**Hand-over after the visit to the regional hospital transport group**

They want a battery-powered multirotor drone to fly blood samples and medicines between hospital sites. Vans take too long for small urgent loads. They would take 25 aircraft a year.

- **Cargo:** 2 kg, in a box that takes their sample pouch of 170 x 90 x 170 mm. Ward staff take the box off and refit it without tools. It must not open in flight, and a short shower must not wet the samples. It must read as medical from every side and from below.
- **Flight:** 13 minutes of hover with full cargo. If any one motor stops, there must be enough lift left to land under control.
- **Size:** it is stored and carried ready to fly, so no more than 1.6 m across the turning propeller tips and 550 mm high. One person lifts it, so 12 kg at most with cargo.
- **Landing:** flat paved pads, touching down at up to 1 m/s without the cargo striking the ground.
- **Power:** their chargers serve six-cell, 22.2 V packs. The pack is changed between flights without tools. Arming must be a deliberate act, and staff must be able to isolate the battery by hand.
- **Radio:** their transmitters work at 2.4 GHz and their ground stations at 868 MHz.
- **Repair:** their technicians have a bench, a drill press and hand tools. They expect broken arms and legs and want to replace them in-house.

The price aim is €9,000 per aircraft, with one battery and one box. There is no separate tooling budget, so any tooling has to be paid for out of the first 25. Processes and suppliers are open.

## Design

**Eight rotors inside 1.6 metres**

The motor-out requirement comes first. Four large propellers would hover most cheaply, but when one stops, the opposite one must also drop to nothing to keep the aircraft level. So I want eight. Eight 17-inch (432 mm) propellers in a flat ring, with 30 mm between tips, put the motors at 462 / (2 sin 22.5°) = 604 mm radius and the span at 1,640 mm. That is too wide. Smaller propellers would fit, but still need eight arms. I stack the rotors in pairs on four arms, one motor up and one down, at 500 mm radius. The span is 1,432 mm and nothing has to fold. The price is hover power, because the lower propeller works in the upper one's wash.

My empty-mass budget is 7.1 kg. The motors and pack alone take 3.9 kg of it, and I expect metal plates and heavy leads to overrun it. I therefore size everything for 10.5 kg at take-off, or 103 N. Treating each pair as one disc, each pod lifts 25.8 N through 0.147 m² at 8.5 m/s, so the ideal power is 103 x 8.5, or about 875 W. With roughly half lost in propellers, motors and controllers, I take 1,640 W. A 20 Ah six-cell pack holds 444 Wh, and 0.22 h of hover uses 361 Wh, or 81% of it. Power goes inversely with diameter, so 15-inch propellers would need about 1,860 W and last under 12 minutes. A second 2.4 kg pack would break the 12 kg limit.

Each motor draws 205 W in hover and is rated for 550 W. Full thrust is 24 N a rotor, 192 N in all, or 1.86 times the weight. It needs about 0.6 N·m at 6,000 rpm, which is 377 W at the shaft. The motors are bought 400 rpm/V outrunners that drive directly, on two preloaded bearings. With one motor dead, its partner and the opposite pod can give 20 N each and the other two pods 31.5 N each. That balances, with 4 N in hand on the lone motor.

The arms are 25 x 23 mm carbon tube. At the outer root clamp 48 N x 403 mm = 19.3 N·m gives 44 MPa. Each tube is held at 49 and 93 mm from the centre by split clamps between two plates 36 mm apart. The plates are 1.5 mm 7075-T6. Carbon sheet would be lighter, but it costs more, and aluminium can be laser-cut cheaply from drawings.

**Legs that miss the lower propellers**

The lower propellers sweep in to 284 mm from the centre, so legs splayed out under the arms would stand in their wash. I run one 22 x 18 mm carbon boom across the middle, between the arms, with a splayed leg at each end. The two legs' bending moments cancel in the boom, and its frame clamps carry only the weight.

The box hangs 18 mm above the ground. I estimate the gear's stiffness at 30 N/mm a side, still to be tested. Using all 18 mm means 540 N a side, and the energy balance gives 1.2 m/s. If the inner frame clamps take the reaction, the boom sees 540 N x 320 mm = 173 N·m, or 300 MPa in the plain tube. A 6061 aluminium tube of that size would yield, so it is carbon. At the inner clamp a 3.2 mm key hole lies on the tension side and could at least triple the stress at its edge. That has still to be worked out from the tube maker's strength figures, and the wall thickened if it falls short. The legs, 22 x 19 mm, see about 236 MPa.

At each hip, two 2 mm cheeks join the boom's clamps to the leg's. Friction alone should not hold that joint, so 3 mm dowels pass through cheek, clamp and tube wall. At full travel the worst dowel carries 540 x 269 / 27 / 2 = 2.7 kN, about 380 MPa in shear if friction gives nothing. That is the most heavily loaded detail in the gear. The pins drawn are unhardened stainless, which could yield at that stress, so hardened ones (ISO 8734) must replace them before release.

**Cargo below, battery between**

Box and battery sit one above the other under the centre, so an empty box hardly shifts the balance sideways or fore and aft. Side by side, it would. The battery lies in a cage of eight posts, sliding on felt with 1 mm of room. It goes in from the tail, and a hook-and-loop strap draws it against a fixed stop.

The cage's tray also carries the box. Four grooved runners on the box ride on the tray's 2 mm edges. The box slides on from the nose up to a shoulder, and a bought spring plunger drops a 5 mm pin into the lid's tab. Straps would be cheaper, but could be left loose. A plunger with a rest position could be left pulled too, and let the box slide off in flight, so this one has none. That means holding the knob while the box slides home, then tugging at the box in case it stopped short of the pin. The tray sits 2.5 mm above the lid, so the lid cannot come off in flight. Off the aircraft, two quarter-turn catches release it.

The box is a 220 mm cube of 3 mm plywood, finger-jointed and glued, with a 6 mm rim housed in all four walls to take the runners. The rim's opening is a cross of two 190 x 104 mm rectangles, and about 196 mm is clear below the catches. A 4 mm sponge strip squeezed to 3 mm seals the lid, with an O-ring under each catch. White crosses go on four sides and the bottom.

**Wiring and electronics**

A distribution board between the plates feeds the arms. Supply and signal leads run inside the tubes to two 40 A controllers on each pod, which see 23 A at full thrust. The total is 184 A, so the main plug is a 200 A pair. The flight controller sits on a soft-mounted deck tuned to 27 Hz, below the rotors' 70 to 100 Hz. The satellite receiver stands on 60 mm posts above it, away from the heavy currents, and the two radios sit on opposite sides. Two regulators feed the controller separately.

**Making 25 a year**

The price decides against dedicated tooling. A €5,000 mould for the dome would add €200 to each first-year aircraft, so dome and cap are printed in nylon powder. The clamps come to 64 halves an aircraft, 1,600 a year. Their constant section would suit extrusion, but three dies would serve only 400 to 800 halves each, so I mill them. Aluminium plates and plywood are laser-cut, and posts, runners and nuts are turned from bar. Only the rubber skid caps get a mould, a simple cavity and core.

Assembly starts with the pods and landing gear on the bench. These are laid into the lower clamp halves on the bottom plate, each arm slid over its leads. The upper halves, top plate and through-bolts close the frame. Cage, tray, flight controller, satellite receiver and dome follow, then box and battery. Propellers go on after the motors' order and direction are checked.

**Where it stands against the brief**

- Cargo: 2 kg met, as part of the 10.5 kg that full thrust lifts 1.86 times over; the 170 x 90 x 170 mm pouch fits through the 190 x 104 mm opening and under the catches, 196 mm up.
- Box on and off without tools: met. Closed in flight: met by the tray, as the lid can rise only 2.5 mm and needs 10 mm to clear the runners. Shower: to be tested. Only the cargo is sealed; the centre frame is open at its sides. Rain could short the distribution board or the speed controllers out on the pods and bring the aircraft down. The board therefore gets a waterproof coating after soldering, and the speed controllers are a waterproof type. The arming button, which can cut all eight motors, lies in the open too and must become a sealed type. The shower test must be run with the motors turning.
- Medical marking: met, with five crosses.
- Hover: 13 minutes by calculation, with 19% of the pack left and no other margin; to be tested.
- One motor out: enough lift on paper with a charged pack. The 4 N in hand shrinks as the voltage falls, so lift late in the flight and control are to be tested.
- Span 1,432 mm against 1.6 m and height 482 mm against 550 mm: met.
- Mass: 10.5 kg expected against 12 kg; to be weighed.
- Landing at 1 m/s: 1.2 m/s by estimate, with both skids touching together; drop test needed, with 2 kg in the box and also with one skid touching first, watching the dowels and the boom's key holes. The 18 mm clearance suits paving, not rough grass.
- 22.2 V pack, tool-free change, arming button and hand-pulled main plug: met. The plug has only 8% current margin. A fresh pack's higher voltage could push it past 200 A and overheat it, so the flight controller is set to hold the total to 184 A, as read by the distribution board's current sensor, at the cost of some extra thrust early in the flight.
- 2.4 GHz and 868 MHz links: fitted; range to be tested.
- Repair with hand tools: met, but slow. An arm change means lifting the dome and top plate, and drawing 24 frame bolts, eight of which also hold the battery cage. A leg change means undoing the twelve bolts of its hip and foot.
- Price: not costed against €9,000; quotes must come first, with the skid caps' mould spread over the first 25. Printed covers, milled clamps, flat-cut plates and the plywood box serve it.

The board's coating, the current limit, the hardened dowels and the sealed arming button do not show in the model that follows. No aircraft should fly for you until all four are in place.

design.py (build123d, millimetres) builds the pieces and their assembly, and ends with product, the parts list, where each made piece names the folder of its shop programs. Its other words: bodies: what moves as one, the first standing still; joins: how the copies of a body hold; joints: a tree, each at 0 in the pose drawn; stops: copies that meet at the end of a range; cables: drawn only; order: each copy with the way it comes from, and how far; show: about six seconds of the product at work; carries: the load of its use; yearly: how many are made in a year; spec: the ratings, loads, sizes and flows of such a product; drives: what moves each axis; tools: tool points with their payload; balances: it walks, flies, swims or balances. Part 1 of 3:

FILE: design.py
"""Coaxial eight-rotor medical delivery drone. The nose, with the battery's black end, points to -Y."""
import math
from collections import defaultdict

from build123d import *


# Airframe. Heights are measured from the plane of the arms.
ARM_PLANE = 356
MOTOR_RADIUS = 500
ARM_ANGLES = (225, 315, 45, 135)
SHEET_T, CAGE_T, PLATE_T, MOTOR_PLATE_T = 1.5, 2, 2, 3
M3, M3_CLEAR, M4, M4_CLEAR, M6 = 3, 3.4, 4, 4.5, 6
LEAD_IN, PRESS = 0.3, 0.02

# Tubes and their split clamps
ARM_D, GEAR_D = 25, 22
ARM_WALL, BOOM_WALL, LEG_WALL, SKID_WALL = 1, 2, 1.5, 1
CLAMP_W, CLAMP_BOLTS, CLAMP_SPLIT, CLAMP_CORNER = 40, 32, 1, 1
CLAMP_H, POD_CLAMP_H = 18, 21
ARM_CLAMP_T, CLAMP_T = 8, 6
ARM_CLAMP, POD_CLAMP, GEAR_CLAMP = (ARM_D, CLAMP_H, ARM_CLAMP_T), (ARM_D, POD_CLAMP_H, CLAMP_T), (GEAR_D, CLAMP_H, CLAMP_T)
SCALLOP_X, SCALLOP_W, CLAMP_RING = 8.5, 9, 2
KEY_HOLE, KEY_L = 3.2, 6  # a set screw, flush inside, clocks each clamped tube
DOWEL_D, DOWEL_L, DOWEL_PLAY = 3, 12, 0.03  # dowels through cheek, clamp and tube carry the hip's load
ROOT_CLAMPS = (49, 93)
POD_CLAMP_X = 40
TUBE_PAST = 4
BUSH_L, BUSH_WALL, BUSH_FLANGE, BUSH_GRIP, BUSH_RIB, BUSH_RIBS = 8, 0.8, 1, 0.4, 0.6, (1.5, 6.5)
ARM_START, ARM_END = ROOT_CLAMPS[0] - TUBE_PAST, MOTOR_RADIUS + POD_CLAMP_X + TUBE_PAST
DECK_Z = CLAMP_H + SHEET_T

# Centre plates
TOP_PLATE_D, BOTTOM_PLATE_D = 210, 206
TONGUE_W, TONGUE_Y = 72, 116
NOSE_W, NOSE_Y = 64, 108
FRAME_SPACER_X, FRAME_SPACER_Y = 11, 97
CABLE_SLOT, CABLE_SLOT_Y = (40, 10), 53
WINDOW_D, WINDOW_R, WINDOWS = 20, 76, 8
CENTRE_WINDOW_D = 44
EDGING_LIP, EDGING_T = 1.5, 1
POST_D, POST_THREAD, POST_DRILLED, M3_CORE, M6_CORE = 6, 8, 10, 2.5, 5

# Pods
MOTOR_PLATE_IN, MOTOR_PLATE_OUT, MOTOR_PLATE_W = 47, 52, 44
MOTOR_PLATE_BORE, MOTOR_PLATE_WAIST, MOTOR_PLATE_VENT = 14, (24, 34), 20  # waist and slots leave the motor's vents open
MOTOR_PCD = 25  # motor foot: four M3 on a 25 mm circle
ESC, ESC_CAP_D, ESC_CAP_L = (80, 11, 30), 11, 20
SEAT_T, SEAT_H, SEAT_LIP, SEAT_RIB_H, SEAT_PLAY = 1.2, 20, 2, 14, 0.3
ESC_Y = CLAMP_W / 2 + SEAT_T + ESC[1] / 2
TIE_W, TIE_T, TIE_X = 3.6, 1, (-12, 23)
PHASE_PLUG, PHASE_PLUG_X, PHASE_PITCH, PLUG_GRIP = (11.9, 5.3, 12), 33, 3.5, 0.05  # MR30
SUPPLY_PLUG, SUPPLY_DEPTH, SUPPLY_PITCH, SUPPLY_Z, ESC_SIGNAL_Z = (10.2, 5.2, 12), 7, 5, -7.5, 3.5  # XT30
MOTOR_TURN = 39  # a window of the foot faces that plug

# Motor, a bought outrunner. Heights are measured from its foot.
MOTOR_D, MOTOR_H, FOOT_H, FOOT_CHAMFER = 64, 43, 12.5, 1
FOOT_WALL, FOOT_FLOOR, FOOT_BOSS_D, FOOT_BOSS_H = 1.2, 1.5, 31, 6
FOOT_WINDOW_W, FOOT_WINDOW_Z = 12, 6
FOOT_VENT_R, FOOT_VENT_W, FOOT_VENT_ARC = 23, 11, 44
BEARING_ID, BEARING_RACE, BEARING_OD, BEARING_W = 6, 8.2, 13, 5  # 686
STEM_D, STEM_H, STEM_BORE, STATOR_SEAT_D = 17.5, 31, 11.5, 16
STATOR_D, STATOR_Z, STATOR_H, STATOR_YOKE_D, SLOTS = 56, 20, 7, 40, 24
YOKE_T, STATOR_HUB_D, SPOKES, SPOKE_W = 1.5, 19, 6, 2
TOOTH_W, SHOE_T, SLOT_MOUTH = 2.5, 1.2, 2.5
COIL_R, COIL_W, COIL_END, COIL_LINKS_R = (20.5, 26.5), 5.2, 3, (16, 23)
AIR_GAP, POLES, MAGNET_W, MAGNET_T, MAGNET_H = 0.5, 28, 5, 1.2, 8
GLUE_GAP, SHAFT_PRESS, BEARING_PRESS = 0.04, 0.03, 0.01
BEARING_SEAT = BEARING_OD - BEARING_PRESS
BELL_Z, BELL_SHOULDER, BELL_TOP_D = 13, 37, 32
BELL_BORE, BELL_STEP_D, BELL_STEP_Z = 62, 61, 27.5
BELL_ROOF_Z, BELL_ROOF_D, BELL_EAVE_Z = 37.5, 44, 35
VENTS, VENT_R, VENT_W, VENT_ARC = 5, 24.5, 11, 32
SHAFT_HUB_D, SHAFT_HEAD_D, SHAFT_HEAD_H, SHAFT_END = 8, 10, 2, -3
SHIM_T, CLIP_T, CLIP_GROOVE_D, CLIP_GROOVE_W, CLIP_D = 0.5, 0.7, 5, 0.8, 11  # DIN 6799 5

# Propeller and its seat
ADAPTER_D, ADAPTER_H, ADAPTER_PCD = 27, 10, 18
ADAPTER_CBORE_D, ADAPTER_CBORE_H, PILOT_PLAY, PILOT_DEPTH = 6, 5, 0.03, 2.5
PIN_D, PIN_L, PIN_DEPTH, PIN_HOLE = 3, 8, 4, 3.2
STUD_L, STUD_THREAD = 25, 12
HUB_D, HUB_H, HUB_BORE = 26, 9, 8  # propeller bore 8 mm
WASHER_D, WASHER_H, WASHER_RIM, WASHER_BORE = 21, 6, 2, 6.2
NUT_D, NUT_H, NUT_SKIRT, NUT_TIP_D, NUT_TIP_Z, NUT_FLANK_R = 17, 24, 5, 8, 22, 40
NUT_THREAD, NUT_DRILLED, TOMMY_D, TOMMY_Z = 12, 14, 3, 19
PROP_Z = MOTOR_H + ADAPTER_H
BLADE_ANGLE = 30
# radius, chord, pitch angle, thickness, height of the chord's middle over the hub's underside
BLADE = [(9, 15, 0, 6, 4), (17, 19, 10, 6, 4.5), (31, 33, 24, 4.5, 7.5), (50, 46, 27, 4, 10.5), (78, 46, 20, 3.5, 9),
         (112, 40, 14, 3, 7), (150, 32, 10, 2.2, 6), (184, 24, 8, 1.7, 5.5), (205, 17, 7, 1.3, 5.5), (216, 8, 7, 0.8, 5.5)]
AEROFOIL = [(-0.5, 0.04), (-0.2, 0.42), (0.15, 0.62), (0.42, 0.36), (0.5, 0), (0.42, -0.26), (0.15, -0.38), (-0.2, -0.26), (-0.5, -0.04)]

# Landing gear. Stations on a leg are measured from the skid's axis.
BOOM_CLAMPS, HIP_CLAMPS, BOOM_END = (59, 93), (110, 137), 185
SKID_X, SKID_L, LEG_ANGLE = 379, 368, 36
LEG_START, LEG_END = 14, 394
FOOT_CLAMPS, LEG_CLAMPS = (21, 53), (348, 384)
CHEEK_W, CHEEK_PAST, CHEEK_ROOT_X, CHEEK_CORNER, CHEEK_EYE_D = 42, 5, 105, 2, 34
CHEEK_T, HIP_CORNER, HIP_THROAT = 2, 3.5, 20
CHEEK_Y = CLAMP_H + CHEEK_T
HIP_SLOT, FOOT_WINDOW = (22, 14), (24, 34, 9)
COLLAR_D, COLLAR_H, COLLAR_SPIGOT_D, COLLAR_PLAY = 32, 6, 25, 0.3
SKID_CAP_D, SKID_CAP_L, SKID_CAP_END, SKID_CAP_R, SKID_CAP_PLAY = 36, 30, 6, 5, 0.2
SKID_DROP = ARM_PLANE - SKID_CAP_D / 2

# Dome and cap. Heights are measured from the top plate.
DOME_R, DOME_H, DOME_WALL, DOME_EDGE_R = 104, 75, 1.2, 5
DOME_OPENING, WELL_WALL, WELL_FLOOR = 124, 1.2, 3.5
WELLS, WELL_D = 8, 9
WELL_R = ROOT_CLAMPS[1]
DOME_NOTCH = (50, 5)
AERIAL_HOLE = 3
AERIALS = ((168, 40), (14, 16))  # bearing and height of the holes
AERIAL_WHIPS = ([(-145, 45, 86), (-140, 75, 109)], [(129, 32, 38), (129, 32, 52)])
CAP_D, CAP_H, CAP_SPIGOT_H, CAP_PLAY = 136, 31, 4, 0.3

# Electronics
BOARD, BOARD_CORNER, BOARD_T, BOARD_HOLE_D, BOARD_LIFT = 84, 11, 2, 3.2, 3
BOARD_POSTS = [(40, 11), (0, 32), (-40, 11), (0, -32)]  # beside the boom, which passes over the board
BOARD_Z = -CLAMP_H + BOARD_LIFT
ESC_PAD_R, ESC_PAD_V, ESC_PAD_HOLE, MAIN_PAD_HOLE, SIGNAL_PLUG_R = 35, (3.5, 9.5), 2.15, 5, 26
MAIN_PADS, FEED_PLUGS, LINK_PLUG = ((7, -15), (-7, -15)), ((0, -45), (0, 45)), (0, 21)
LEAD_D, LEAD_Z, LEAD_SQUEEZE, GRIP, GRIP_FOOT_W = 6, 5.5, 0.6, (26, 9, 5), 10
# Four hollow balls of 0.4 N/mm under 56 g ring at 27 Hz; the rotors turn at 70 to 100 Hz
DAMPER_D, DAMPER_H, DAMPER_WALL, DAMPER_NECK, DAMPER_FLANGE, DAMPERS = 14, 12, 0.7, 7, (9.5, 1.2), (60, 50)
DECK, CONTROLLER, CONTROLLER_HOLES = (74, 80), (46, 78, 16), (34, 30)
DECK_SLOT_Y = 27
CONTROLLER_Z = DECK_Z + DAMPER_H + PLATE_T
MAST_H, MAST_POSTS, BRIDGE_D, BRIDGE_BORE = 60, (88, 18), 58, 12
GNSS_D, GNSS_H, GNSS_PCD = 60, 16, 40
UNIT_THREAD = 6
RADIO, RADIO_X, REGULATOR, REGULATOR_Y = (20, 32, 9), 76, (32, 14, 9), 68
BUTTON, BUTTON_Y = (18, 10, 7), 109
SOCKET_W, SOCKET_DEPTH, PORT_Z, PORT_PITCH = 4.1, 3, 9, 11
SIGNAL_PLUG_L, LINK_PLUG_L, SIGNAL_PLUG_H = 8.75, 16.25, 5.7

# Battery and its cage
BATTERY_W, BATTERY_H, BATTERY_L, BATTERY_FRONT, BATTERY_R = 101, 76, 250, -138, 5
BATTERY_CAP_L, BUMPER, BUMPER_R = 9, (84, 56, 1.5), 20
HANGERS, HANGER_H = (55, 216), 8
HANGER_EAR_D = 11  # eight more hangers ride on clamp bolts, beside the posts
CAGE_X, CAGE_PITCH, CAGE_H, CAGE_EDGE = 54, 75, 81, 5
CAGE_END = 1.5 * CAGE_PITCH + CAGE_EDGE
CAGE_WINDOW, CAGE_WINDOW_PITCH = (72, 50), 71
PAD, PAD_T, PAD_X = (9, 200), 2, 41  # the pack slides on felt strips, with 1 mm of room above and at the sides
STOP, STOP_SCREWS = (76, 6, 10), 60
# The pack goes in at the tail, and a strap draws it against the stop
STRAP_W, STRAP_T, STRAP_BAR, STRAP_NOTCH, BUCKLE, STRAP_TAIL = 25, 1.6, 8, 28, (31, 5, 12), 26
STRAP_Y = CAGE_WINDOW_PITCH + (CAGE_WINDOW[1] + STRAP_BAR) / 2
ROOF_Z = -DECK_Z - HANGER_H
TRAY_Z = ROOF_Z - CAGE_T - CAGE_H
BATTERY_Z = TRAY_Z + PAD_T + BATTERY_H / 2
BATTERY_BACK = BATTERY_FRONT + BATTERY_L
STOP_Y = BATTERY_FRONT - STOP[1] / 2
MAIN_PLUG, MAIN_PINS, MAIN_PLUG_AT, MAIN_PLUG_BEARING, MAIN_PLUG_ROLL = (23, 13, 26), 13, (170, -52, -100), 60, 65  # QS8-S, 8 mm contacts

# Cargo box
BOX, PLY_T, FINGER, FINGER_PLAY = 220, 3, 44, 0.2
BOX_IN = BOX - 2 * PLY_T
RIM_T, RIM_TONGUE, GROOVE_DEPTH, RIM_OPENING, RIM_CORNER = 6, 160, 1.3, (190, 104), 12
LID_PLAY, LID_TRAVEL, LINER_T = 1, 20, 5
SEAL_W, SEAL_T, SEAL_GAP = 5, 4, 3
TEE_NUT_D, TEE_NUT_FLANGE = 5.5, 15
CROSS, CROSS_W, CROSS_T, CROSS_CORNER = 140, 26, 3, 2
END_FINGERS, SIDE_FINGERS = (-FINGER, FINGER), (-2 * FINGER, 0, 2 * FINGER)

# The box slides on from the nose: four grooved runners ride on the tray's edges up to a shoulder, and a plunger drops into the lid's tab
BOX_GAP, BOX_TRAVEL = 2.5, 240
RUNNERS, RUNNER_D, RUNNER_NECK, RUNNER_HEAD, RUNNER_SCREW_L = (132, 160), 15, 7, 2.5, 20
RUNNER_PLAY, RUNNER_LIFT, RUNNER_LEAD = 0.3, 0.65, 1
RUNNER_SEAT = SEAL_GAP + PLY_T + BOX_GAP + CAGE_T
RUNNER_H = RUNNER_SEAT + RUNNER_HEAD
RAIL_X, RAIL_END, RAIL_SHOULDER = (RUNNERS[0] - RUNNER_NECK) / 2 - RUNNER_PLAY, (RUNNERS[1] + RUNNER_NECK) / 2, 10
PLUNGER_AT, PLUNGER_EAR, PLUNGER_PIN, PLUNGER_STROKE, PLUNGER_PLAY = (-80, 120), 10, 5, 5, 0.5
PLUNGER_THREAD, PLUNGER_PITCH, PLUNGER_NOSE, PLUNGER_BODY, PLUNGER_KNOB = 8, 0.75, 4, (10, 11), (16, 13)
PLUNGER_RING_D, PLUNGER_RING_T = 14, 1  # DIN 988

# Two turn catches draw the lid down on its seal. Depths are measured from the lid's top
CATCH_X, CATCH_SHAFT, CATCH_FLAT, CATCH_DEPTH, CATCH_PLAY = 80, 8, 1, 9, 0.2
CATCH_FLANGE, CATCH_WING, CATCH_HUB, CATCH_TONGUE, CATCH_RAMP = (16, 2.4), (28, 4, 7), 13, (21, 10, 4), 1.5
CATCH_GRIP = PLY_T + SEAL_GAP + RIM_T
CATCH_SCREW, CATCH_PILOT, CATCH_FLOOR = (2.9, 9.5), 2.3, 3
O_RING, O_RING_GROOVE = (9, 1.5), (12.4, 1)

BOX_Z = TRAY_Z - CAGE_T - BOX_GAP - BOX / 2
RIM_Z = BOX / 2 - CATCH_GRIP
LINER_H = BOX / 2 + RIM_Z - PLY_T - LINER_T

UP = (Align.CENTER, Align.CENTER, Align.MIN)
DOWN = (Align.CENTER, Align.CENTER, Align.MAX)


def polar(radius, angle, across=0):
    """The point at that radius and bearing, shifted to its left by across."""
    c, s = math.cos(math.radians(angle)), math.sin(math.radians(angle))
    return radius * c - across * s, radius * s + across * c


def grid(w, h):
    return [(x * w / 2, y * h / 2) for x, y in ((-1, -1), (1, -1), (1, 1), (-1, 1))]


def ring(pcd, count, start=0):
    return [polar(pcd / 2, start + 360 * k / count) for k in range(count)]


def on_leg(station, across=0):
    """A point of the leg in the hip cheek's plane."""
    x, z = polar(station, 90 + LEG_ANGLE, across)
    return SKID_X + x, z - SKID_DROP


BOLT_SIDES = (-CLAMP_BOLTS / 2, CLAMP_BOLTS / 2)
ROOT_STATIONS = [(r, a) for angles, radii in ((ARM_ANGLES, ROOT_CLAMPS), ((0, 180), BOOM_CLAMPS)) for a in angles for r in radii]
ROOT_BOLTS = [polar(r, a, s) for r, a in ROOT_STATIONS for s in BOLT_SIDES]
HANGER_BOLTS = [p for p in ROOT_BOLTS if abs(abs(p[0]) - CAGE_X) <= HANGER_EAR_D / 2]
FRAME_SPACERS = grid(2 * FRAME_SPACER_X, 2 * FRAME_SPACER_Y)
WELL_PLACES = ring(2 * WELL_R, WELLS)
DOME_POSTS = ring(2 * WELL_R, 2, 90)
CAGE_POSTS = [(x, (k - 1.5) * CAGE_PITCH) for x in (-CAGE_X, CAGE_X) for k in range(4)]
STOP_HOLES = [(x * STOP_SCREWS / 2, STOP_Y) for x in (-1, 1)]
HIP_DOWELS = [(x, 0) for x in HIP_CLAMPS] + [on_leg(x) for x in LEG_CLAMPS]
MOTOR_HOLES = ring(MOTOR_PCD, 4, 45)
ADAPTER_HOLES, PIN_PLACES = ring(ADAPTER_PCD, 4, 45), ring(ADAPTER_PCD, 2)


# ---------------------------------------------------------------- airframe

def make_top_plate():
    with BuildPart() as plate:
        with BuildSketch() as outline:
            Circle(TOP_PLATE_D / 2)
            Rectangle(NOSE_W, NOSE_Y, align=(Align.CENTER, Align.MAX))
            fillet([v for v in outline.vertices() if v.Y < -WELL_R], 3)
            Circle(CENTRE_WINDOW_D / 2, mode=Mode.SUBTRACT)
            with PolarLocations(WINDOW_R, WINDOWS, start_angle=180 / WINDOWS):
                Circle(WINDOW_D / 2, mode=Mode.SUBTRACT)
            with Locations((0, -CABLE_SLOT_Y), (0, CABLE_SLOT_Y)):
                SlotOverall(*CABLE_SLOT, mode=Mode.SUBTRACT)
        extrude(amount=SHEET_T)
        with Locations(*ROOT_BOLTS, *FRAME_SPACERS, *WELL_PLACES, *grid(*MAST_POSTS)):
            Hole(M3_CLEAR / 2)
        with Locations(*grid(*DAMPERS)):
            Hole(DAMPER_NECK / 2)
    return plate.part


def make_bottom_plate():
    with BuildPart() as plate:
        with BuildSketch() as outline:
            Circle(BOTTOM_PLATE_D / 2)
            Rectangle(TONGUE_W, 2 * TONGUE_Y)
            fillet([v for v in outline.vertices() if abs(v.Y) > WELL_R], 6)
            Circle(CENTRE_WINDOW_D / 2, mode=Mode.SUBTRACT)
            with PolarLocations(WINDOW_R, WINDOWS, start_angle=180 / WINDOWS):
                Circle(WINDOW_D / 2, mode=Mode.SUBTRACT)
        extrude(amount=SHEET_T)
        with Locations(*ROOT_BOLTS, *FRAME_SPACERS, *DOME_POSTS, *BOARD_POSTS, *grid(*HANGERS)):
            Hole(M3_CLEAR / 2)
    return plate.part


def clamp_blank(bore, height, thickness):
    """Half a tube clamp about the Z axis, with its back toward +Y."""
    scallop_y = math.sqrt((bore / 2 + CLAMP_RING + SCALLOP_W / 2) ** 2 - SCALLOP_X ** 2)
    with BuildPart() as blank:
        with BuildSketch() as profile:
            with Locations((0, CLAMP_SPLIT / 2)):
                Rectangle(CLAMP_W, height - CLAMP_SPLIT / 2, align=(Align.CENTER, Align.MIN))
            fillet(profile.vertices(), CLAMP_CORNER)
            Circle(bore / 2, mode=Mode.SUBTRACT)
            with Locations((-SCALLOP_X, height), (SCALLOP_X, height)):
                SlotCenterToCenter(2 * (height - scallop_y), SCALLOP_W, rotation=90, mode=Mode.SUBTRACT)
            fillet([v for v in profile.vertices().group_by(Axis.Y)[0] if abs(v.X) < bore / 2], CLAMP_SPLIT / 2)  # lead-in
        extrude(amount=thickness / 2, both=True)
    return blank.part


def clamp_half(size, middle):
    """Two bolts pass through both halves and their plates; the middle hole takes a key, a dowel or one of the dome's screws."""
    blank = clamp_blank(*size)
    with BuildPart() as half:
        add(blank)
        with Locations(Plane.XZ):
            Hole(middle / 2)
            with Locations(*[(x, 0) for x in BOLT_SIDES]):
                Hole(M3_CLEAR / 2)
    return half.part


def make_arm_clamp():
    return clamp_half(ARM_CLAMP, M3)


def make_pod_clamp():
    return clamp_half(POD_CLAMP, M3)


def make_gear_clamp():
    return clamp_half(GEAR_CLAMP, M3)


def make_hip_clamp():
    return clamp_half(GEAR_CLAMP, DOWEL_D - PRESS)


# Roll-wrapped carbon tube in stock sizes, which its supplier cuts and cross-drills: diameter, wall, ends, and the place and side of each hole.
# The holes lie at an end, on the neutral axis, or on the side that a landing puts in tension.
FLANKS = ((0, 1, 0), (0, -1, 0))
ARM_TUBE = (ARM_D, ARM_WALL, ARM_START, ARM_END, [(ROOT_CLAMPS[0], (0, 0, -1)), (MOTOR_RADIUS + POD_CLAMP_X, (0, 0, -1))])
BOOM_TUBE = (GEAR_D, BOOM_WALL, -BOOM_END, BOOM_END,
             [(s * x, side) for s in (-1, 1) for x, side in [(BOOM_CLAMPS[0], (0, 0, -1)), *[(x, side) for x in HIP_CLAMPS for side in FLANKS]]])
LEG_TUBE = (GEAR_D, LEG_WALL, LEG_START, LEG_END, [(x, side) for x in (FOOT_CLAMPS[1], *LEG_CLAMPS) for side in FLANKS])
SKID_TUBE = (GEAR_D, SKID_WALL, -SKID_L / 2, SKID_L / 2, [])


def tube(d, wall, start, end, keys):
    with BuildPart() as part:
        with BuildSketch(Plane.YZ.offset(start)):
            Circle(d / 2)
            Circle(d / 2 - wall, mode=Mode.SUBTRACT)
        extrude(amount=end - start)
        for x, side in keys:
            with Locations(Plane((x, 0, 0), z_dir=side)):
                Cylinder(KEY_HOLE / 2, d, align=UP, mode=Mode.SUBTRACT)
    return part.part


def make_arm_tube():
    return tube(*ARM_TUBE)


def make_boom():
    """One tube from hip to hip: the legs' moments cancel in it, and its clamps bear only the weight."""
    return tube(*BOOM_TUBE)


def make_leg():
    return tube(*LEG_TUBE)


def make_skid():
    return tube(*SKID_TUBE)


def post(length):
    """A round post, tapped M3 at both ends."""
    with BuildPart() as part:
        Cylinder(POST_D / 2, length, align=UP)
        chamfer(part.edges().filter_by(GeomType.CIRCLE), LEAD_IN)
        with Locations(Plane.XY.offset(length), Plane.XY.reverse()):
            Hole(M3 / 2, POST_THREAD)
            Hole(M3_CORE / 2, POST_DRILLED)
    return part.part


def spacer(d, bore, length):
    with BuildPart() as part:
        Cylinder(d / 2, length, align=UP)
        chamfer(part.edges().filter_by(GeomType.CIRCLE), LEAD_IN)
        Hole(bore / 2)
    return part.part


def make_frame_spacer():
    return post(2 * CLAMP_H)


def make_motor_plate():
    length, width = MOTOR_PLATE_WAIST
    with BuildPart() as plate:
        with BuildSketch() as outline:
            with Locations(((MOTOR_PLATE_OUT - MOTOR_PLATE_IN) / 2, 0)):
                Rectangle(MOTOR_PLATE_IN + MOTOR_PLATE_OUT, MOTOR_PLATE_W)
            for side in (-1, 1):
                notch = [(x * (length / 2 + run), side * (width / 2 + run)) for x, run in ((-side, 0), (side, 0), (side, width), (-side, width))]
                Polygon(*notch, align=None, mode=Mode.SUBTRACT)
            fillet(outline.vertices(), 4)
            Circle(MOTOR_PLATE_BORE / 2, mode=Mode.SUBTRACT)
            with Locations((-FOOT_VENT_R, 0), (FOOT_VENT_R, 0)):
                SlotOverall(MOTOR_PLATE_VENT, FOOT_VENT_W, rotation=90, mode=Mode.SUBTRACT)
        extrude(amount=MOTOR_PLATE_T)
        with Locations(*ring(MOTOR_PCD, 4, 45 + MOTOR_TURN), *grid(2 * POD_CLAMP_X, CLAMP_BOLTS)):
            Hole(M3_CLEAR / 2)
    return plate.part


# ---------------------------------------------------------------- motor and propeller

def make_motor_base():
    """The motor's foot, with the stem that holds both bearings and carries the stator."""
    with BuildPart() as base:
        Cylinder(MOTOR_D / 2, FOOT_H, align=UP)
        chamfer(base.edges().sort_by(Axis.Z)[0], FOOT_CHAMFER)
        with Locations((0, 0, FOOT_FLOOR)):
            Cylinder(MOTOR_D / 2 - FOOT_WALL, FOOT_H, align=UP, mode=Mode.SUBTRACT)
        with BuildSketch(Plane.XY.offset(FOOT_WINDOW_Z)):
            Rectangle(2 * MOTOR_D, FOOT_WINDOW_W)
            Rectangle(FOOT_WINDOW_W, 2 * MOTOR_D)
        extrude(amount=FOOT_H, mode=Mode.SUBTRACT)
        with BuildSketch():
            with PolarLocations(0, 4, start_angle=45):
                SlotArc(Edge.make_circle(FOOT_VENT_R, start_angle=-FOOT_VENT_ARC / 2, end_angle=FOOT_VENT_ARC / 2), FOOT_VENT_W)
        extrude(amount=FOOT_FLOOR, mode=Mode.SUBTRACT)
        Cylinder(FOOT_BOSS_D / 2, FOOT_BOSS_H, align=UP)
        Cylinder(STEM_D / 2, STATOR_Z, align=UP)
        Cylinder(STATOR_SEAT_D / 2, STEM_H, align=UP)
        chamfer(base.edges().group_by(Axis.Z)[-1], LEAD_IN)
        with Locations(Plane.XY.offset(STEM_H), Plane.XY.reverse()):
            CounterSinkHole(BEARING_SEAT / 2, BEARING_SEAT / 2 + LEAD_IN, BEARING_W, 90)
        Hole(STEM_BORE / 2)
        with Locations(*MOTOR_HOLES):
            Hole(M3 / 2)
    return base.part


def make_stator():
    """A bonded and coated stack of 0.2 mm silicon steel; spokes carry its yoke, and cooling air passes between them."""
    with BuildPart() as stator:
        with BuildSketch(Plane.XY.offset(STATOR_Z)):
            Circle(STATOR_D / 2)
            Circle(STATOR_D / 2 - SHOE_T, mode=Mode.SUBTRACT)
            with PolarLocations(STATOR_D / 2, SLOTS, start_angle=180 / SLOTS):
                Rectangle(4 * SHOE_T, SLOT_MOUTH, mode=Mode.SUBTRACT)
            with PolarLocations(0, SLOTS):
                Rectangle((STATOR_D - SHOE_T) / 2, TOOTH_W, align=(Align.MIN, Align.CENTER))
            Circle(STATOR_YOKE_D / 2)
            Circle(STATOR_YOKE_D / 2 - YOKE_T, mode=Mode.SUBTRACT)
            with PolarLocations(0, SPOKES):
                Rectangle((STATOR_YOKE_D - YOKE_T) / 2, SPOKE_W, align=(Align.MIN, Align.CENTER))
            Circle(STATOR_HUB_D / 2)
            Circle((STATOR_SEAT_D + GLUE_GAP) / 2, mode=Mode.SUBTRACT)
        extrude(amount=STATOR_H)
    return stator.part


def make_winding():
    """A coil of nine turns on each tooth, joined in delta by the ring of links under the stack."""
    with BuildPart() as winding:
        with BuildSketch(*[Plane.YZ.rotated((0, 0, 360 * k / SLOTS)).offset(COIL_R[0]) for k in range(SLOTS)]):
            with Locations((0, STATOR_Z + STATOR_H / 2)):
                SlotOverall(STATOR_H + 2 * COIL_END, COIL_W, rotation=90)
                Rectangle(TOOTH_W, STATOR_H, mode=Mode.SUBTRACT)
        extrude(amount=COIL_R[1] - COIL_R[0])
        with BuildSketch(Plane.XY.offset(STATOR_Z - COIL_END - 1)):
            Circle(COIL_LINKS_R[1])
            Circle(COIL_LINKS_R[0], mode=Mode.SUBTRACT)
        extrude(amount=2)
    return winding.part


def make_magnet_ring():
    bore = STATOR_D / 2 + AIR_GAP
    with BuildPart() as magnets:
        with BuildSketch(Plane.XY.offset(BELL_STEP_Z - MAGNET_H)):
            Circle((BELL_BORE - GLUE_GAP) / 2)
            Circle(bore + MAGNET_T, mode=Mode.SUBTRACT)
            with PolarLocations(bore, POLES):
                Rectangle(MAGNET_T + 0.5, MAGNET_W, align=(Align.MIN, Align.CENTER))
        extrude(amount=MAGNET_H)
    return magnets.part


def make_bell():
    with BuildPart() as bell:
        with BuildSketch(Plane.XZ):
            Polygon((0, BELL_ROOF_Z), (BELL_ROOF_D / 2, BELL_ROOF_Z), (BELL_STEP_D / 2, BELL_EAVE_Z), (BELL_STEP_D / 2, BELL_STEP_Z),
                    (BELL_BORE / 2, BELL_STEP_Z), (BELL_BORE / 2, BELL_Z + LEAD_IN), (BELL_BORE / 2 + LEAD_IN, BELL_Z), (MOTOR_D / 2, BELL_Z),
                    (MOTOR_D / 2, BELL_SHOULDER), (BELL_TOP_D / 2, MOTOR_H), (0, MOTOR_H), align=None)
        revolve(axis=Axis.Z)
        with BuildSketch(Plane.XY.offset(MOTOR_H)):
            with PolarLocations(0, VENTS):
                SlotArc(Edge.make_circle(VENT_R, start_angle=-VENT_ARC / 2, end_angle=VENT_ARC / 2), VENT_W)
        extrude(amount=BELL_STEP_Z - MOTOR_H, mode=Mode.SUBTRACT)
        with Locations((0, 0, MOTOR_H)):
            CounterSinkHole(SHAFT_HUB_D / 2, SHAFT_HUB_D / 2 + LEAD_IN, counter_sink_angle=90)
            with Locations(*ADAPTER_HOLES):
                Hole(M3 / 2)
    return bell.part


def make_shaft():
    """Pressed into the bell up to its head, which centres the adapter."""
    with BuildPart() as shaft:
        for d, bottom, top in ((SHAFT_HEAD_D - PILOT_PLAY, MOTOR_H, MOTOR_H + SHAFT_HEAD_H), (SHAFT_HUB_D + SHAFT_PRESS, STEM_H, MOTOR_H), (BEARING_ID, SHAFT_END, STEM_H)):
            with Locations((0, 0, bottom)):
                Cylinder(d / 2, top - bottom, align=UP)
        rims = shaft.edges().filter_by(GeomType.CIRCLE).group_by(Axis.Z)
        chamfer([*rims[0], rims[1].sort_by(SortBy.RADIUS)[-1], *rims[-1]], LEAD_IN)
        with BuildSketch(Plane.XY.offset(-SHIM_T)):
            Circle(BEARING_ID)
            Circle(CLIP_GROOVE_D / 2, mode=Mode.SUBTRACT)
        extrude(amount=-CLIP_GROOVE_W, mode=Mode.SUBTRACT)
    return shaft.part


def make_adapter():
    with BuildPart() as adapter:
        Cylinder(ADAPTER_D / 2, ADAPTER_H, align=UP)
        Cylinder((HUB_BORE - PILOT_PLAY) / 2, ADAPTER_H + HUB_H - 1, align=UP)
        Cylinder(M6 / 2, ADAPTER_H + STUD_L, align=UP)
        rims = adapter.edges().filter_by(GeomType.CIRCLE).group_by(Axis.Z)
        chamfer([rims[k].sort_by(SortBy.RADIUS)[-1] for k in range(3)], LEAD_IN)
        chamfer(adapter.edges().group_by(Axis.Z)[-1], 0.7)
        with Locations(Plane.XY.reverse()):
            Hole(SHAFT_HEAD_D / 2, PILOT_DEPTH)
        chamfer(adapter.edges().group_by(Axis.Z)[0].sort_by(SortBy.RADIUS)[0], LEAD_IN)
        with Locations((0, 0, ADAPTER_H)):
            with Locations(*ADAPTER_HOLES):
                CounterBoreHole(M3_CLEAR / 2, ADAPTER_CBORE_D / 2, ADAPTER_CBORE_H)
            with Locations(*PIN_PLACES):
                Hole((PIN_D - PRESS) / 2)
    return adapter.part


def make_prop_washer():
    with BuildPart() as washer:
        Cylinder(WASHER_D / 2, WASHER_RIM, align=UP)
        with Locations((0, 0, WASHER_RIM)):
            Cone(WASHER_D / 2, NUT_D / 2, WASHER_H - WASHER_RIM, align=UP)
        Hole(WASHER_BORE / 2)
    return washer.part


def make_prop_nut():
    with BuildPart() as nut:
        with BuildSketch(Plane.XZ):
            with BuildLine():
                Polyline((0, NUT_H), (0, 0), (NUT_D / 2, 0), (NUT_D / 2, NUT_SKIRT))
                RadiusArc((NUT_D / 2, NUT_SKIRT), (NUT_TIP_D / 2, NUT_TIP_Z), -NUT_FLANK_R)
                TangentArc((0, NUT_H), (NUT_TIP_D / 2, NUT_TIP_Z), tangent=(1, 0))
            make_face()
        revolve(axis=Axis.Z)
        with Locations(Plane.XY.reverse()):
            Hole(M6 / 2, NUT_THREAD)
            Hole(M6_CORE / 2, NUT_DRILLED)
        with Locations(Plane((0, 0, TOMMY_Z), z_dir=(1, 0, 0))):
            Hole(TOMMY_D / 2)
    return nut.part


def propeller(sense):
    """Two twisted blades on a hub; sense 1 lifts when it turns anticlockwise from above."""
    with BuildPart() as blade:
        for radius, chord, pitch, thickness, height in BLADE:
            with BuildSketch(Plane.YZ.offset(radius)):
                with BuildLine():
                    points = [polar(sense * u * chord, sense * pitch, v * thickness) for u, v in AEROFOIL]
                    skin = Spline(*[(y, z + height) for y, z in points])
                    Line(skin @ 1, skin @ 0)
                make_face()
        loft()
    with BuildPart() as prop:
        Cylinder(HUB_D / 2, HUB_H, align=UP)
        with PolarLocations(0, 2):
            add(blade.part)
        Hole(HUB_BORE / 2)
        with Locations(*PIN_PLACES):
            Hole(PIN_HOLE / 2)
    return prop.part


def make_propeller_ccw():
    return propeller(1)


def make_propeller_cw():
    return propeller(-1)


def keyed(length, width):
    """The section of a plug that fits one way round only."""
    with BuildSketch() as section:
        Rectangle(length, width)
        chamfer(section.vertices().group_by(Axis.X)[0], width / 4)
    return section.sketch


def end_port(z):
    return Plane((ESC[0] / 2, 0, z), x_dir=(0, 0, 1), z_dir=(1, 0, 0))


ESC_SUPPLY, ESC_SIGNAL, ESC_PHASES = end_port(SUPPLY_Z), end_port(ESC_SIGNAL_Z), Plane((PHASE_PLUG_X, 0, ESC[2] / 2))


def make_speed_controller():
    """Board, heat plate and two capacitors in a shrunk sleeve; supply and signal plug in at +X, the phases on top."""
    length, thickness, height = ESC
    sockets = ((ESC_PHASES, keyed(*PHASE_PLUG[:2]), PHASE_PLUG[2] / 2), (ESC_SUPPLY, keyed(*SUPPLY_PLUG[:2]), SUPPLY_DEPTH),
               (ESC_SIGNAL, keyed(SIGNAL_PLUG_L, SOCKET_W), SOCKET_DEPTH))
    with BuildPart() as esc:
        Box(*ESC)
        fillet(esc.edges().filter_by(Axis.X), 2.5)
        with BuildSketch(Plane.YZ.offset(-length / 2 + 2)):
            with Locations((2, -height / 5), (2, height / 5)):
                Circle(ESC_CAP_D / 2)
        extrude(amount=ESC_CAP_L)
        for plane, section, depth in sockets:
            with BuildSketch(plane):
                add(section)
            extrude(amount=-depth, mode=Mode.SUBTRACT)
    return esc.part


def make_controller_seat():
    """Lies on both pod clamps, with a rib on the tube under each tie and one inside each clamp; its lips hold the speed controller's ends."""
    half, inside = ESC[0] / 2 + SEAT_PLAY, POD_CLAMP_X - (CLAMP_T + SEAT_T) / 2 - SEAT_PLAY
    with BuildPart() as seat:
        with BuildSketch():
            with Locations((0, CLAMP_W / 2)):
                Rectangle(2 * (half + SEAT_LIP), SEAT_T + SEAT_LIP, align=(Align.CENTER, Align.MIN))
            with Locations((0, CLAMP_W / 2 + SEAT_T)):
                Rectangle(2 * half, SEAT_LIP, align=(Align.CENTER, Align.MIN), mode=Mode.SUBTRACT)
        extrude(amount=SEAT_H / 2, both=True)
        with BuildSketch(*[Plane.YZ.offset(x) for x in (-inside, *TIE_X, inside)]):
            with Locations((CLAMP_W / 2, 0)):
                Rectangle((CLAMP_W - ARM_D) / 2 + 1, SEAT_RIB_H, align=(Align.MAX, Align.CENTER))
            Circle(ARM_D / 2, mode=Mode.SUBTRACT)
        extrude(amount=SEAT_T / 2, both=True)
    return seat.part


def power_plug(length, width, height):
    section = keyed(length, width + PLUG_GRIP)
    with BuildPart() as plug:
        extrude(section, amount=height)
        chamfer(plug.edges().group_by(Axis.Z)[0], LEAD_IN)
    return plug.part


def make_phase_plug():
    return power_plug(*PHASE_PLUG)


def make_supply_plug():
    return power_plug(*SUPPLY_PLUG)


def make_cable_tie():
    width = 2 * ESC_Y + ESC[1]
    with BuildPart() as tie:
        with BuildSketch(Plane.YZ):
            RectangleRounded(width + 2 * TIE_T, ESC[2] + 2 * TIE_T, 2.5 + TIE_T)
            with Locations((width / 4, ESC[2] / 2 + 2)):
                Rectangle(5, 4)
            RectangleRounded(width, ESC[2], 2.5, mode=Mode.SUBTRACT)
        extrude(amount=TIE_W / 2, both=True)
    return tie.part


# ---------------------------------------------------------------- landing gear

def make_hip_cheek():
    """Joins the two clamps on the boom to the two on the leg's top."""
    half, low = CHEEK_W / 2, LEG_CLAMPS[0] - CHEEK_PAST
    lean = math.radians(LEG_ANGLE)

    def edge_at(z, across):
        return on_leg((z + SKID_DROP + across * math.sin(lean)) / math.cos(lean), across)

    with BuildPart() as cheek:
        with BuildSketch() as outline:
            Polygon((CHEEK_ROOT_X, half), (CHEEK_ROOT_X, -half), edge_at(-half, half), on_leg(low, half), on_leg(low, -half), edge_at(CLAMP_H - 6, -half),
                    (HIP_CLAMPS[1] + CHEEK_PAST, half), align=None)
            corners = outline.vertices().sort_by_distance((*edge_at(-half, half), 0))
            fillet(corners[1:], HIP_CORNER)
            fillet(outline.vertices().sort_by_distance(corners[0])[0], HIP_THROAT)
            with Locations(on_leg(sum(LEG_CLAMPS) / 2)):
                SlotOverall(*HIP_SLOT, rotation=90 + LEG_ANGLE, mode=Mode.SUBTRACT)
        extrude(amount=CHEEK_T)
        with Locations(*[(x, s) for x in HIP_CLAMPS for s in BOLT_SIDES], *[on_leg(x, s) for x in LEG_CLAMPS for s in BOLT_SIDES]):
            Hole(M3_CLEAR / 2)
        with Locations(*HIP_DOWELS):
            Hole((DOWEL_D + DOWEL_PLAY) / 2)
    return cheek.part


def make_foot_cheek():
    """The skid passes through its eye; X runs up the leg."""
    half, low, high = CHEEK_W / 2, FOOT_CLAMPS[0] - CHEEK_PAST, FOOT_CLAMPS[1] + CHEEK_PAST
    with BuildPart() as cheek:
        with BuildSketch() as outline:
            Polygon((0, -CHEEK_EYE_D / 2), (low, -half), (high, -half), (high, half), (low, half), (0, CHEEK_EYE_D / 2), align=None)
            fillet([v for v in outline.vertices() if v.X > 1], CHEEK_CORNER)
            Circle(CHEEK_EYE_D / 2)
            Circle(COLLAR_SPIGOT_D / 2, mode=Mode.SUBTRACT)
            with Locations((sum(FOOT_CLAMPS) / 2, 0)):
                RectangleRounded(*FOOT_WINDOW, mode=Mode.SUBTRACT)
        extrude(amount=CHEEK_T)
        with Locations(*[(x, s) for x in FOOT_CLAMPS for s in BOLT_SIDES]):
            Hole(M3_CLEAR / 2)
    return cheek.part


def make_skid_collar():
    """A flanged bush, bonded into the foot cheek and on the skid."""
    with BuildPart() as collar:
        Cylinder(COLLAR_D / 2, COLLAR_H, align=UP)
        Cylinder((COLLAR_SPIGOT_D - COLLAR_PLAY) / 2, CHEEK_T, align=DOWN)
        rims = collar.edges().filter_by(GeomType.CIRCLE).group_by(Axis.Z)
        chamfer([*rims[0], *rims[-1]], LEAD_IN)
        with Locations((0, 0, COLLAR_H)):
            CounterSinkHole((GEAR_D + COLLAR_PLAY) / 2, (GEAR_D + COLLAR_PLAY) / 2 + LEAD_IN, counter_sink_angle=90)
    return collar.part


def make_skid_cap():
    """Bonded on, so that it grips the ground and does not roll when the legs spread."""
    with BuildPart() as cap:
        with Locations((0, 0, SKID_CAP_END)):
            Cylinder(SKID_CAP_D / 2, SKID_CAP_L, align=DOWN)
        fillet(cap.edges().sort_by(Axis.Z)[-1], SKID_CAP_R)
        with Locations(Plane((0, 0, SKID_CAP_END - SKID_CAP_L), z_dir=(0, 0, -1))):
            CounterSinkHole((GEAR_D + SKID_CAP_PLAY) / 2, GEAR_D / 2 + 1, SKID_CAP_L - SKID_CAP_END, 90)
    return cap.part


# ---------------------------------------------------------------- dome and electronics

def make_dome():
    """A hemisphere with its top cut off, and eight wells down to its screws."""
    with BuildPart() as skin:
        Sphere(DOME_R, arc_size1=0, align=UP)
        split(bisect_by=Plane.XY.offset(DOME_H), keep=Keep.BOTTOM)
        fillet(skin.edges().sort_by(Axis.Z)[-1], DOME_EDGE_R)
    with BuildPart() as room:
        Sphere(DOME_R - DOME_WALL, arc_size1=0, align=UP)
        split(bisect_by=Plane.XY.offset(DOME_H - DOME_WALL), keep=Keep.BOTTOM)
        fillet(room.edges().sort_by(Axis.Z)[-1], DOME_EDGE_R - DOME_WALL)
        with PolarLocations(WELL_R, WELLS, start_angle=45):
            Cylinder(WELL_D / 2 + WELL_WALL, DOME_H, align=UP, mode=Mode.SUBTRACT)
            with Locations((0, 0, DOME_NOTCH[1] + 1)):
                Box(DOME_R - WELL_R, DOME_WALL, DOME_H, align=(Align.MIN, Align.CENTER, Align.MIN), mode=Mode.SUBTRACT)
    with BuildPart() as dome:
        add(skin.part)
        add(room.part, mode=Mode.SUBTRACT)
        Hole(DOME_OPENING / 2)
        with Locations((0, 0, DOME_H)), Locations(*WELL_PLACES):
            CounterBoreHole(M3_CLEAR / 2, WELL_D / 2, DOME_H - WELL_FLOOR)
        with BuildSketch():  # air inlet in the nose
            with Locations((0, -DOME_R)):
                Rectangle(DOME_NOTCH[0], 20)
            Circle(DOME_R - 2 * DOME_WALL, mode=Mode.SUBTRACT)
        extrude(amount=DOME_NOTCH[1], mode=Mode.SUBTRACT)
        for bearing, height in AERIALS:
            with Locations(Plane((0, 0, height), z_dir=(*polar(1, bearing), 0))):
                Cylinder(AERIAL_HOLE / 2, DOME_R, align=UP, mode=Mode.SUBTRACT)
    return dome.part


def make_cap():
    """The window over the satellite aerial; its spigot is bonded into the dome."""
    radius = (CAP_D ** 2 / 4 + CAP_H ** 2) / (2 * CAP_H)
    spigot = DOME_OPENING / 2 - CAP_PLAY
    inside = spigot - DOME_WALL
    with BuildPart() as cap:
        with BuildSketch(Plane.XZ):
            with BuildLine():
                eave = (inside, CAP_H - radius + math.sqrt((radius - DOME_WALL) ** 2 - inside ** 2))
                TangentArc((0, CAP_H), (CAP_D / 2, 0), tangent=(1, 0))
                Polyline((CAP_D / 2, 0), (spigot, 0), (spigot, 0.6 - CAP_SPIGOT_H), (spigot - 0.6, -CAP_SPIGOT_H), (inside, -CAP_SPIGOT_H), eave)
                TangentArc((0, CAP_H - DOME_WALL), eave, tangent=(1, 0))
                Line((0, CAP_H - DOME_WALL), (0, CAP_H))
            make_face()
        revolve(axis=Axis.Z)
    return cap.part


def make_power_board():
    """Distribution board with current sensor; each edge faces an arm."""
    with BuildPart() as board:
        with BuildSketch() as outline:
            Rectangle(BOARD, BOARD, rotation=45)
            chamfer(outline.vertices(), BOARD_CORNER)
        extrude(amount=BOARD_T)
        with Locations(*BOARD_POSTS):
            Hole(BOARD_HOLE_D / 2)
        with Locations(*MAIN_PADS):
            Hole(MAIN_PAD_HOLE / 2)
        with Locations(*[polar(ESC_PAD_R, angle, side * v) for angle in ARM_ANGLES for side in (-1, 1) for v in ESC_PAD_V]):
            Hole(ESC_PAD_HOLE / 2)
    return board.part


def make_board_spacer():
    return spacer(POST_D, M3_CLEAR, BOARD_LIFT)


def grip_half(foot):
    """Half of the grip for the two main leads, with its split on z = 0; the halves close solid on the insulation."""
    width, length, height = GRIP
    with BuildPart() as half:
        Box(*GRIP, align=DOWN)
        if foot:
            Box(GRIP_FOOT_W, length, foot, align=DOWN)
        fillet(half.edges().filter_by(Axis.Z), 1.5)
        with Locations(Plane.XZ.offset(length / 2), Plane.XZ.offset(-length / 2).reverse()), Locations(*[(x, 0) for x, _ in MAIN_PADS]):
            CounterSinkHole((LEAD_D - LEAD_SQUEEZE) / 2, LEAD_D / 2 + 0.5, counter_sink_angle=60)
        Hole(M3_CLEAR / 2)
    return half.part


def make_cord_grip():
    return grip_half(LEAD_Z - BOARD_Z - BOARD_T)


def make_cord_grip_cap():
    return grip_half(0)


def make_deck():
    with BuildPart() as deck:
        with BuildSketch():
            RectangleRounded(*DECK, 8)
            with Locations((0, -DECK_SLOT_Y), (0, DECK_SLOT_Y)):
                SlotOverall(*CABLE_SLOT, mode=Mode.SUBTRACT)
        extrude(amount=PLATE_T)
        with Locations(*grid(*CONTROLLER_HOLES)):
            Hole(M3_CLEAR / 2)
        with Locations(*grid(*DAMPERS)):
            Hole(DAMPER_NECK / 2)
    return deck.part


def make_mast_post():
    return post(MAST_H)


def make_bridge():
    with BuildPart() as bridge:
        with BuildSketch() as outline:
            Rectangle(MAST_POSTS[0] + 10, MAST_POSTS[1] + 10)
            Circle(BRIDGE_D / 2)
            fillet(outline.vertices(), 4)
            Circle(BRIDGE_BORE / 2, mode=Mode.SUBTRACT)
        extrude(amount=PLATE_T)
        with Locations(*grid(*MAST_POSTS), *ring(GNSS_PCD, 2, 90)):
            Hole(M3_CLEAR / 2)
    return bridge.part


def make_damper():
    """A hollow silicone ball; its necks button into the top plate and the deck."""
    flange, lip = DAMPER_FLANGE
    with BuildPart() as damper:
        with BuildSketch(Plane.XZ):
            with Locations((0, DAMPER_H / 2)):
                Circle(DAMPER_D / 2)
            Rectangle(DAMPER_D, DAMPER_H, align=(Align.CENTER, Align.MIN), mode=Mode.INTERSECT)
            for z, height, width in ((-SHEET_T - lip, lip, flange), (0, lip, flange), (DAMPER_H - lip, lip, flange), (DAMPER_H + PLATE_T, lip, flange),
                                     (-SHEET_T, SHEET_T + DAMPER_H + PLATE_T, DAMPER_NECK)):
                with Locations((0, z)):
                    Rectangle(width, height, align=(Align.CENTER, Align.MIN))
            with Locations((0, DAMPER_H / 2)):
                Ellipse(DAMPER_D / 2 - DAMPER_WALL, DAMPER_H / 2 - DAMPER_WALL / 2, mode=Mode.SUBTRACT)
                Rectangle(DAMPER_NECK - 2 * lip, 2 * DAMPER_H, mode=Mode.SUBTRACT)
            split(bisect_by=Plane.YZ)
        revolve(axis=Axis.Z)
    return damper.part


def cased_unit(size, sockets, tapped=()):
    """A bought unit's case, with a keyed socket for each of those ports and tapped holes underneath."""
    sections = [(plane, keyed(length, SOCKET_W)) for plane, length in sockets]
    with BuildPart() as unit:
        Box(*size, align=UP)
        fillet(unit.edges().filter_by(Axis.Z), 2)
        chamfer(unit.edges().group_by(Axis.Z)[-1], 0.8)
        for plane, section in sections:
            with BuildSketch(plane):
                add(section)
            extrude(amount=-SOCKET_DEPTH, mode=Mode.SUBTRACT)
        for point in tapped:
            with Locations(point):
                Cylinder(M3 / 2, UNIT_THREAD, align=UP, mode=Mode.SUBTRACT)
    return unit.part


def port(point, way=(0, 0, 1), length=SIGNAL_PLUG_L):
    return Plane(point, x_dir=(0, 1, 0) if way[0] else (1, 0, 0), z_dir=way), length


LINK_X, FEED_X, BUTTON_X = -PORT_PITCH, PORT_PITCH / 2, 1.5 * PORT_PITCH
CONTROLLER_PORTS = [port((x, s * CONTROLLER[1] / 2, PORT_Z), (0, s, 0), length)
                    for x, s, length in ((LINK_X, 1, LINK_PLUG_L), (FEED_X, 1, SIGNAL_PLUG_L), (BUTTON_X, 1, SIGNAL_PLUG_L), (FEED_X, -1, SIGNAL_PLUG_L))]
CONTROLLER_PORTS += [port((s * CONTROLLER[0] / 2, 0, PORT_Z), (s, 0, 0)) for s in (-1, 1)] + [port((0, 0, CONTROLLER[2]))]
RADIO_PORTS, GNSS_PORTS = [port((0, 0, RADIO[2]))], [port((0, 0, 0), (0, 0, -1))]
REGULATOR_PORTS = [port((x * PORT_PITCH, 0, REGULATOR[2])) for x in (-0.5, 0.5)]


def make_flight_controller():
    return cased_unit(CONTROLLER, CONTROLLER_PORTS, grid(*CONTROLLER_HOLES))


def make_radio():
    return cased_unit(RADIO, RADIO_PORTS)


def make_regulator():
    return cased_unit(REGULATOR, REGULATOR_PORTS)


def make_satellite_unit():
    [(plane, length)] = GNSS_PORTS
    socket = keyed(length, SOCKET_W)
    with BuildPart() as puck:
        Cylinder(GNSS_D / 2, GNSS_H, align=UP)
        fillet(puck.edges().sort_by(Axis.Z)[-1], 6)
        with BuildSketch(plane):
            add(socket)
        extrude(amount=-SOCKET_DEPTH, mode=Mode.SUBTRACT)
        with Locations(*ring(GNSS_PCD, 2, 90)):
            Cylinder(M3 / 2, UNIT_THREAD, align=UP, mode=Mode.SUBTRACT)
    return puck.part


def latched_plug(length):
    """The housing; the lead's crimped contacts lie in its cavity."""
    section = keyed(length, SOCKET_W + PLUG_GRIP)
    with BuildPart() as plug:
        extrude(section, amount=SIGNAL_PLUG_H)
        with BuildSketch():
            SlotOverall(length - 1.5, SOCKET_W - 1)
        extrude(amount=SIGNAL_PLUG_H, mode=Mode.SUBTRACT)
    return plug.part


def make_signal_plug():
    return latched_plug(SIGNAL_PLUG_L)


def make_link_plug():
    return latched_plug(LINK_PLUG_L)


def make_arming_button():
    with BuildPart() as button:
        Box(*BUTTON, align=UP)
        fillet(button.edges().filter_by(Axis.Z), 2)
        Cylinder(3, BUTTON[2] + 2, align=UP)
    return button.part


# ---------------------------------------------------------------- battery and cage

def make_hanger():
    return spacer(POST_D, M3_CLEAR, HANGER_H)


def make_cage_post():
    return post(CAGE_H)


def cage_windows():
    """Three windows, and the notch that leaves a bar for the strap at the tail."""
    with BuildSketch() as windows:
        with GridLocations(1, CAGE_WINDOW_PITCH, 1, 3):
            RectangleRounded(*CAGE_WINDOW, 8)
        with Locations((0, STRAP_Y + STRAP_BAR / 2)):
            RectangleRounded(STRAP_NOTCH, STRAP_NOTCH, 1.5, align=(Align.CENTER, Align.MIN))
    return windows.sketch

def make_cage_roof():
    windows = cage_windows()
    with BuildPart() as roof:
        with BuildSketch() as outline:
            RectangleRounded(2 * (CAGE_X + CAGE_EDGE), 2 * CAGE_END, CAGE_EDGE)
            with Locations(*[p for p in HANGER_BOLTS if abs(p[0]) > CAGE_X + 1]):
                Circle(HANGER_EAR_D / 2)
            add(windows, mode=Mode.SUBTRACT)
            fillet([v for v in outline.vertices() if abs(v.X) < STRAP_NOTCH and v.Y > CAGE_END - 1], 3)
        extrude(amount=CAGE_T)
        with Locations(*CAGE_POSTS, *grid(*HANGERS), *HANGER_BOLTS):
            Hole(M3_CLEAR / 2)
    return roof.part


def make_tray():
    """Its long edges are the box's rails: they taper at the nose to lead the runners in, and end in a shoulder."""
    windows = cage_windows()
    nose, shoulder, (x, y) = STOP_Y - CAGE_EDGE, RAIL_X + RAIL_SHOULDER, PLUNGER_AT
    rail = [(STOP[0] / 2 + CAGE_EDGE, nose), (RAIL_X, -CAGE_END - CAGE_EDGE), (RAIL_X, RAIL_END), (shoulder, RAIL_END)]
    ear = [(-CAGE_X + CAGE_EDGE, CAGE_END), (x + PLUNGER_EAR, y + PLUNGER_EAR), (x - PLUNGER_EAR, y + PLUNGER_EAR), (x - PLUNGER_EAR, y - PLUNGER_EAR)]
    with BuildPart() as tray:
        with BuildSketch() as outline:
            Polygon(*rail, (CAGE_X + CAGE_EDGE, CAGE_END), *ear, *[(-u, v) for u, v in reversed(rail)], align=None)
            fillet(outline.vertices(), 3)
            add(windows, mode=Mode.SUBTRACT)
            fillet([v for v in outline.vertices() if abs(v.X) < STRAP_NOTCH and v.Y > CAGE_END - 1], 3)
        extrude(amount=CAGE_T)
        with Locations(*CAGE_POSTS, *STOP_HOLES):
            Hole(M3_CLEAR / 2)
        with Locations(PLUNGER_AT):
            Hole(PLUNGER_THREAD / 2)
    return tray.part


def make_battery_stop():
    with BuildPart() as stop:
        Box(*STOP, align=UP)
        with Locations((-STOP_SCREWS / 2, 0), (STOP_SCREWS / 2, 0)):
            Hole(M3 / 2)
    return stop.part


def make_battery_pad():
    with BuildPart() as pad:
        with BuildSketch():
            SlotOverall(PAD[1], PAD[0], rotation=90)
        extrude(amount=PAD_T)
    return pad.part


def make_battery_strap():
    """Two lengths, looped on the bars of roof and tray; the lower one passes the upper one's buckle and folds back on itself."""
    face, bars = BATTERY_BACK + 1, [(STRAP_Y, z - CAGE_T / 2) for z in (ROOF_Z, TRAY_Z)]
    with BuildPart() as strap:
        with BuildSketch(Plane.YZ):
            with Locations((STRAP_Y, BATTERY_Z)):
                RectangleRounded(2 * (face + STRAP_T - STRAP_Y), BATTERY_H + 2 * STRAP_T, 3 + STRAP_T)
                RectangleRounded(2 * (face - STRAP_Y), BATTERY_H, 3, mode=Mode.SUBTRACT)
                Rectangle(BATTERY_H, 2 * BATTERY_H, align=(Align.MAX, Align.CENTER), mode=Mode.SUBTRACT)
            with Locations((face, BATTERY_Z)):
                Rectangle(2 * STRAP_T, STRAP_TAIL, align=(Align.MIN, Align.MAX))
            with Locations(*bars):
                RectangleRounded(STRAP_BAR + 2 * STRAP_T, CAGE_T + 2 * STRAP_T, STRAP_T)
                Rectangle(STRAP_BAR, CAGE_T, mode=Mode.SUBTRACT)
        extrude(amount=STRAP_W / 2, both=True)
        with Locations((0, face, BATTERY_Z)):
            Box(*BUCKLE, align=(Align.CENTER, Align.MIN, Align.CENTER))
    return strap.part


def make_battery():
    with BuildPart() as case:
        with BuildSketch():
            RectangleRounded(BATTERY_W, BATTERY_H, BATTERY_R)
        extrude(amount=BATTERY_L / 2 - BATTERY_CAP_L, both=True)
    return case.part


def make_battery_end():
    with BuildPart() as end:
        with BuildSketch():
            RectangleRounded(BATTERY_W, BATTERY_H, BATTERY_R)
        extrude(amount=BATTERY_CAP_L)
        fillet(end.edges().group_by(Axis.Z)[-1], 3)
        with BuildSketch(Plane.XY.offset(BATTERY_CAP_L)):
            RectangleRounded(*BUMPER[:2], BUMPER_R)
        extrude(amount=-BUMPER[2], mode=Mode.SUBTRACT)
    return end.part


def make_battery_bumper():
    with BuildPart() as bumper:
        with BuildSketch():
            RectangleRounded(*BUMPER[:2], BUMPER_R)
        extrude(amount=BUMPER[2] + 1)
        chamfer(bumper.edges().group_by(Axis.Z)[-1], 0.8)
    return bumper.part


def main_plug_half(mode):
    """One half of the pair along X; the keyed nose of the one enters the other."""
    length, thickness, height = MAIN_PLUG
    with BuildPart() as half:
        Box(*MAIN_PLUG, align=(Align.MAX if mode == Mode.ADD else Align.MIN, Align.CENTER, Align.CENTER))
        chamfer(half.edges().filter_by(Axis.X).group_by(Axis.Z)[-1], 3)
        with BuildSketch(Plane.YZ) as nose:
            Rectangle(thickness - 2 + (PLUG_GRIP if mode == Mode.ADD else 0), height - 2)
            chamfer(nose.vertices().group_by(Axis.Y)[-1], 2.5)
        extrude(amount=length / 2, mode=mode)
    return half.part


def make_battery_socket():
    return main_plug_half(Mode.SUBTRACT)


def make_main_plug():
    return main_plug_half(Mode.ADD)


# ---------------------------------------------------------------- cargo box

def finger_places(sides, fingers=END_FINGERS):
    """The fingers, or their notches, on each of those edges of a panel."""
    return [Location((*polar((BOX - PLY_T) / 2, side, s), 0), side) for side in sides for s in fingers]


def box_wall(width):
    """A wall with its inner face on top, and the groove that houses the rim; the lid lies on its upper edge."""
    with BuildPart() as wall:
        with BuildSketch():
            with Locations((0, -PLY_T / 2)):
                Rectangle(width, BOX - PLY_T)
            with Locations(*finger_places((0, 180))):
                if width < BOX:
                    Rectangle(PLY_T, FINGER)
                else:
                    Rectangle(PLY_T, FINGER + FINGER_PLAY, mode=Mode.SUBTRACT)
            with Locations(*finger_places((270,), SIDE_FINGERS if width < BOX else END_FINGERS)):
                Rectangle(PLY_T, FINGER + FINGER_PLAY, mode=Mode.SUBTRACT)
        extrude(amount=PLY_T)
        with BuildSketch(Plane.XY.offset(PLY_T)):
            with Locations((0, RIM_Z + RIM_T / 2)):
                SlotCenterToCenter(RIM_TONGUE + FINGER_PLAY, RIM_T + FINGER_PLAY)
        extrude(amount=-GROOVE_DEPTH, mode=Mode.SUBTRACT)
    return wall.part


def make_box_end():
    return box_wall(BOX)


def make_box_side():
    return box_wall(BOX_IN)


def make_box_floor():
    with BuildPart() as floor:
        with BuildSketch():
            with Locations(*finger_places((0, 180), SIDE_FINGERS)):
                Rectangle(PLY_T, FINGER)
            Rectangle(BOX, BOX_IN, mode=Mode.INTERSECT)
            Rectangle(BOX_IN, BOX_IN)
            with Locations(*finger_places((90, 270))):
                Rectangle(PLY_T, FINGER)
        extrude(amount=PLY_T)
    return floor.part


def box_opening(play=0):
    with BuildSketch() as opening:
        for turn in (0, 90):
            Rectangle(RIM_OPENING[0] - play, RIM_OPENING[1] - play, rotation=turn)
        fillet(opening.vertices(), RIM_CORNER)
    return opening.sketch
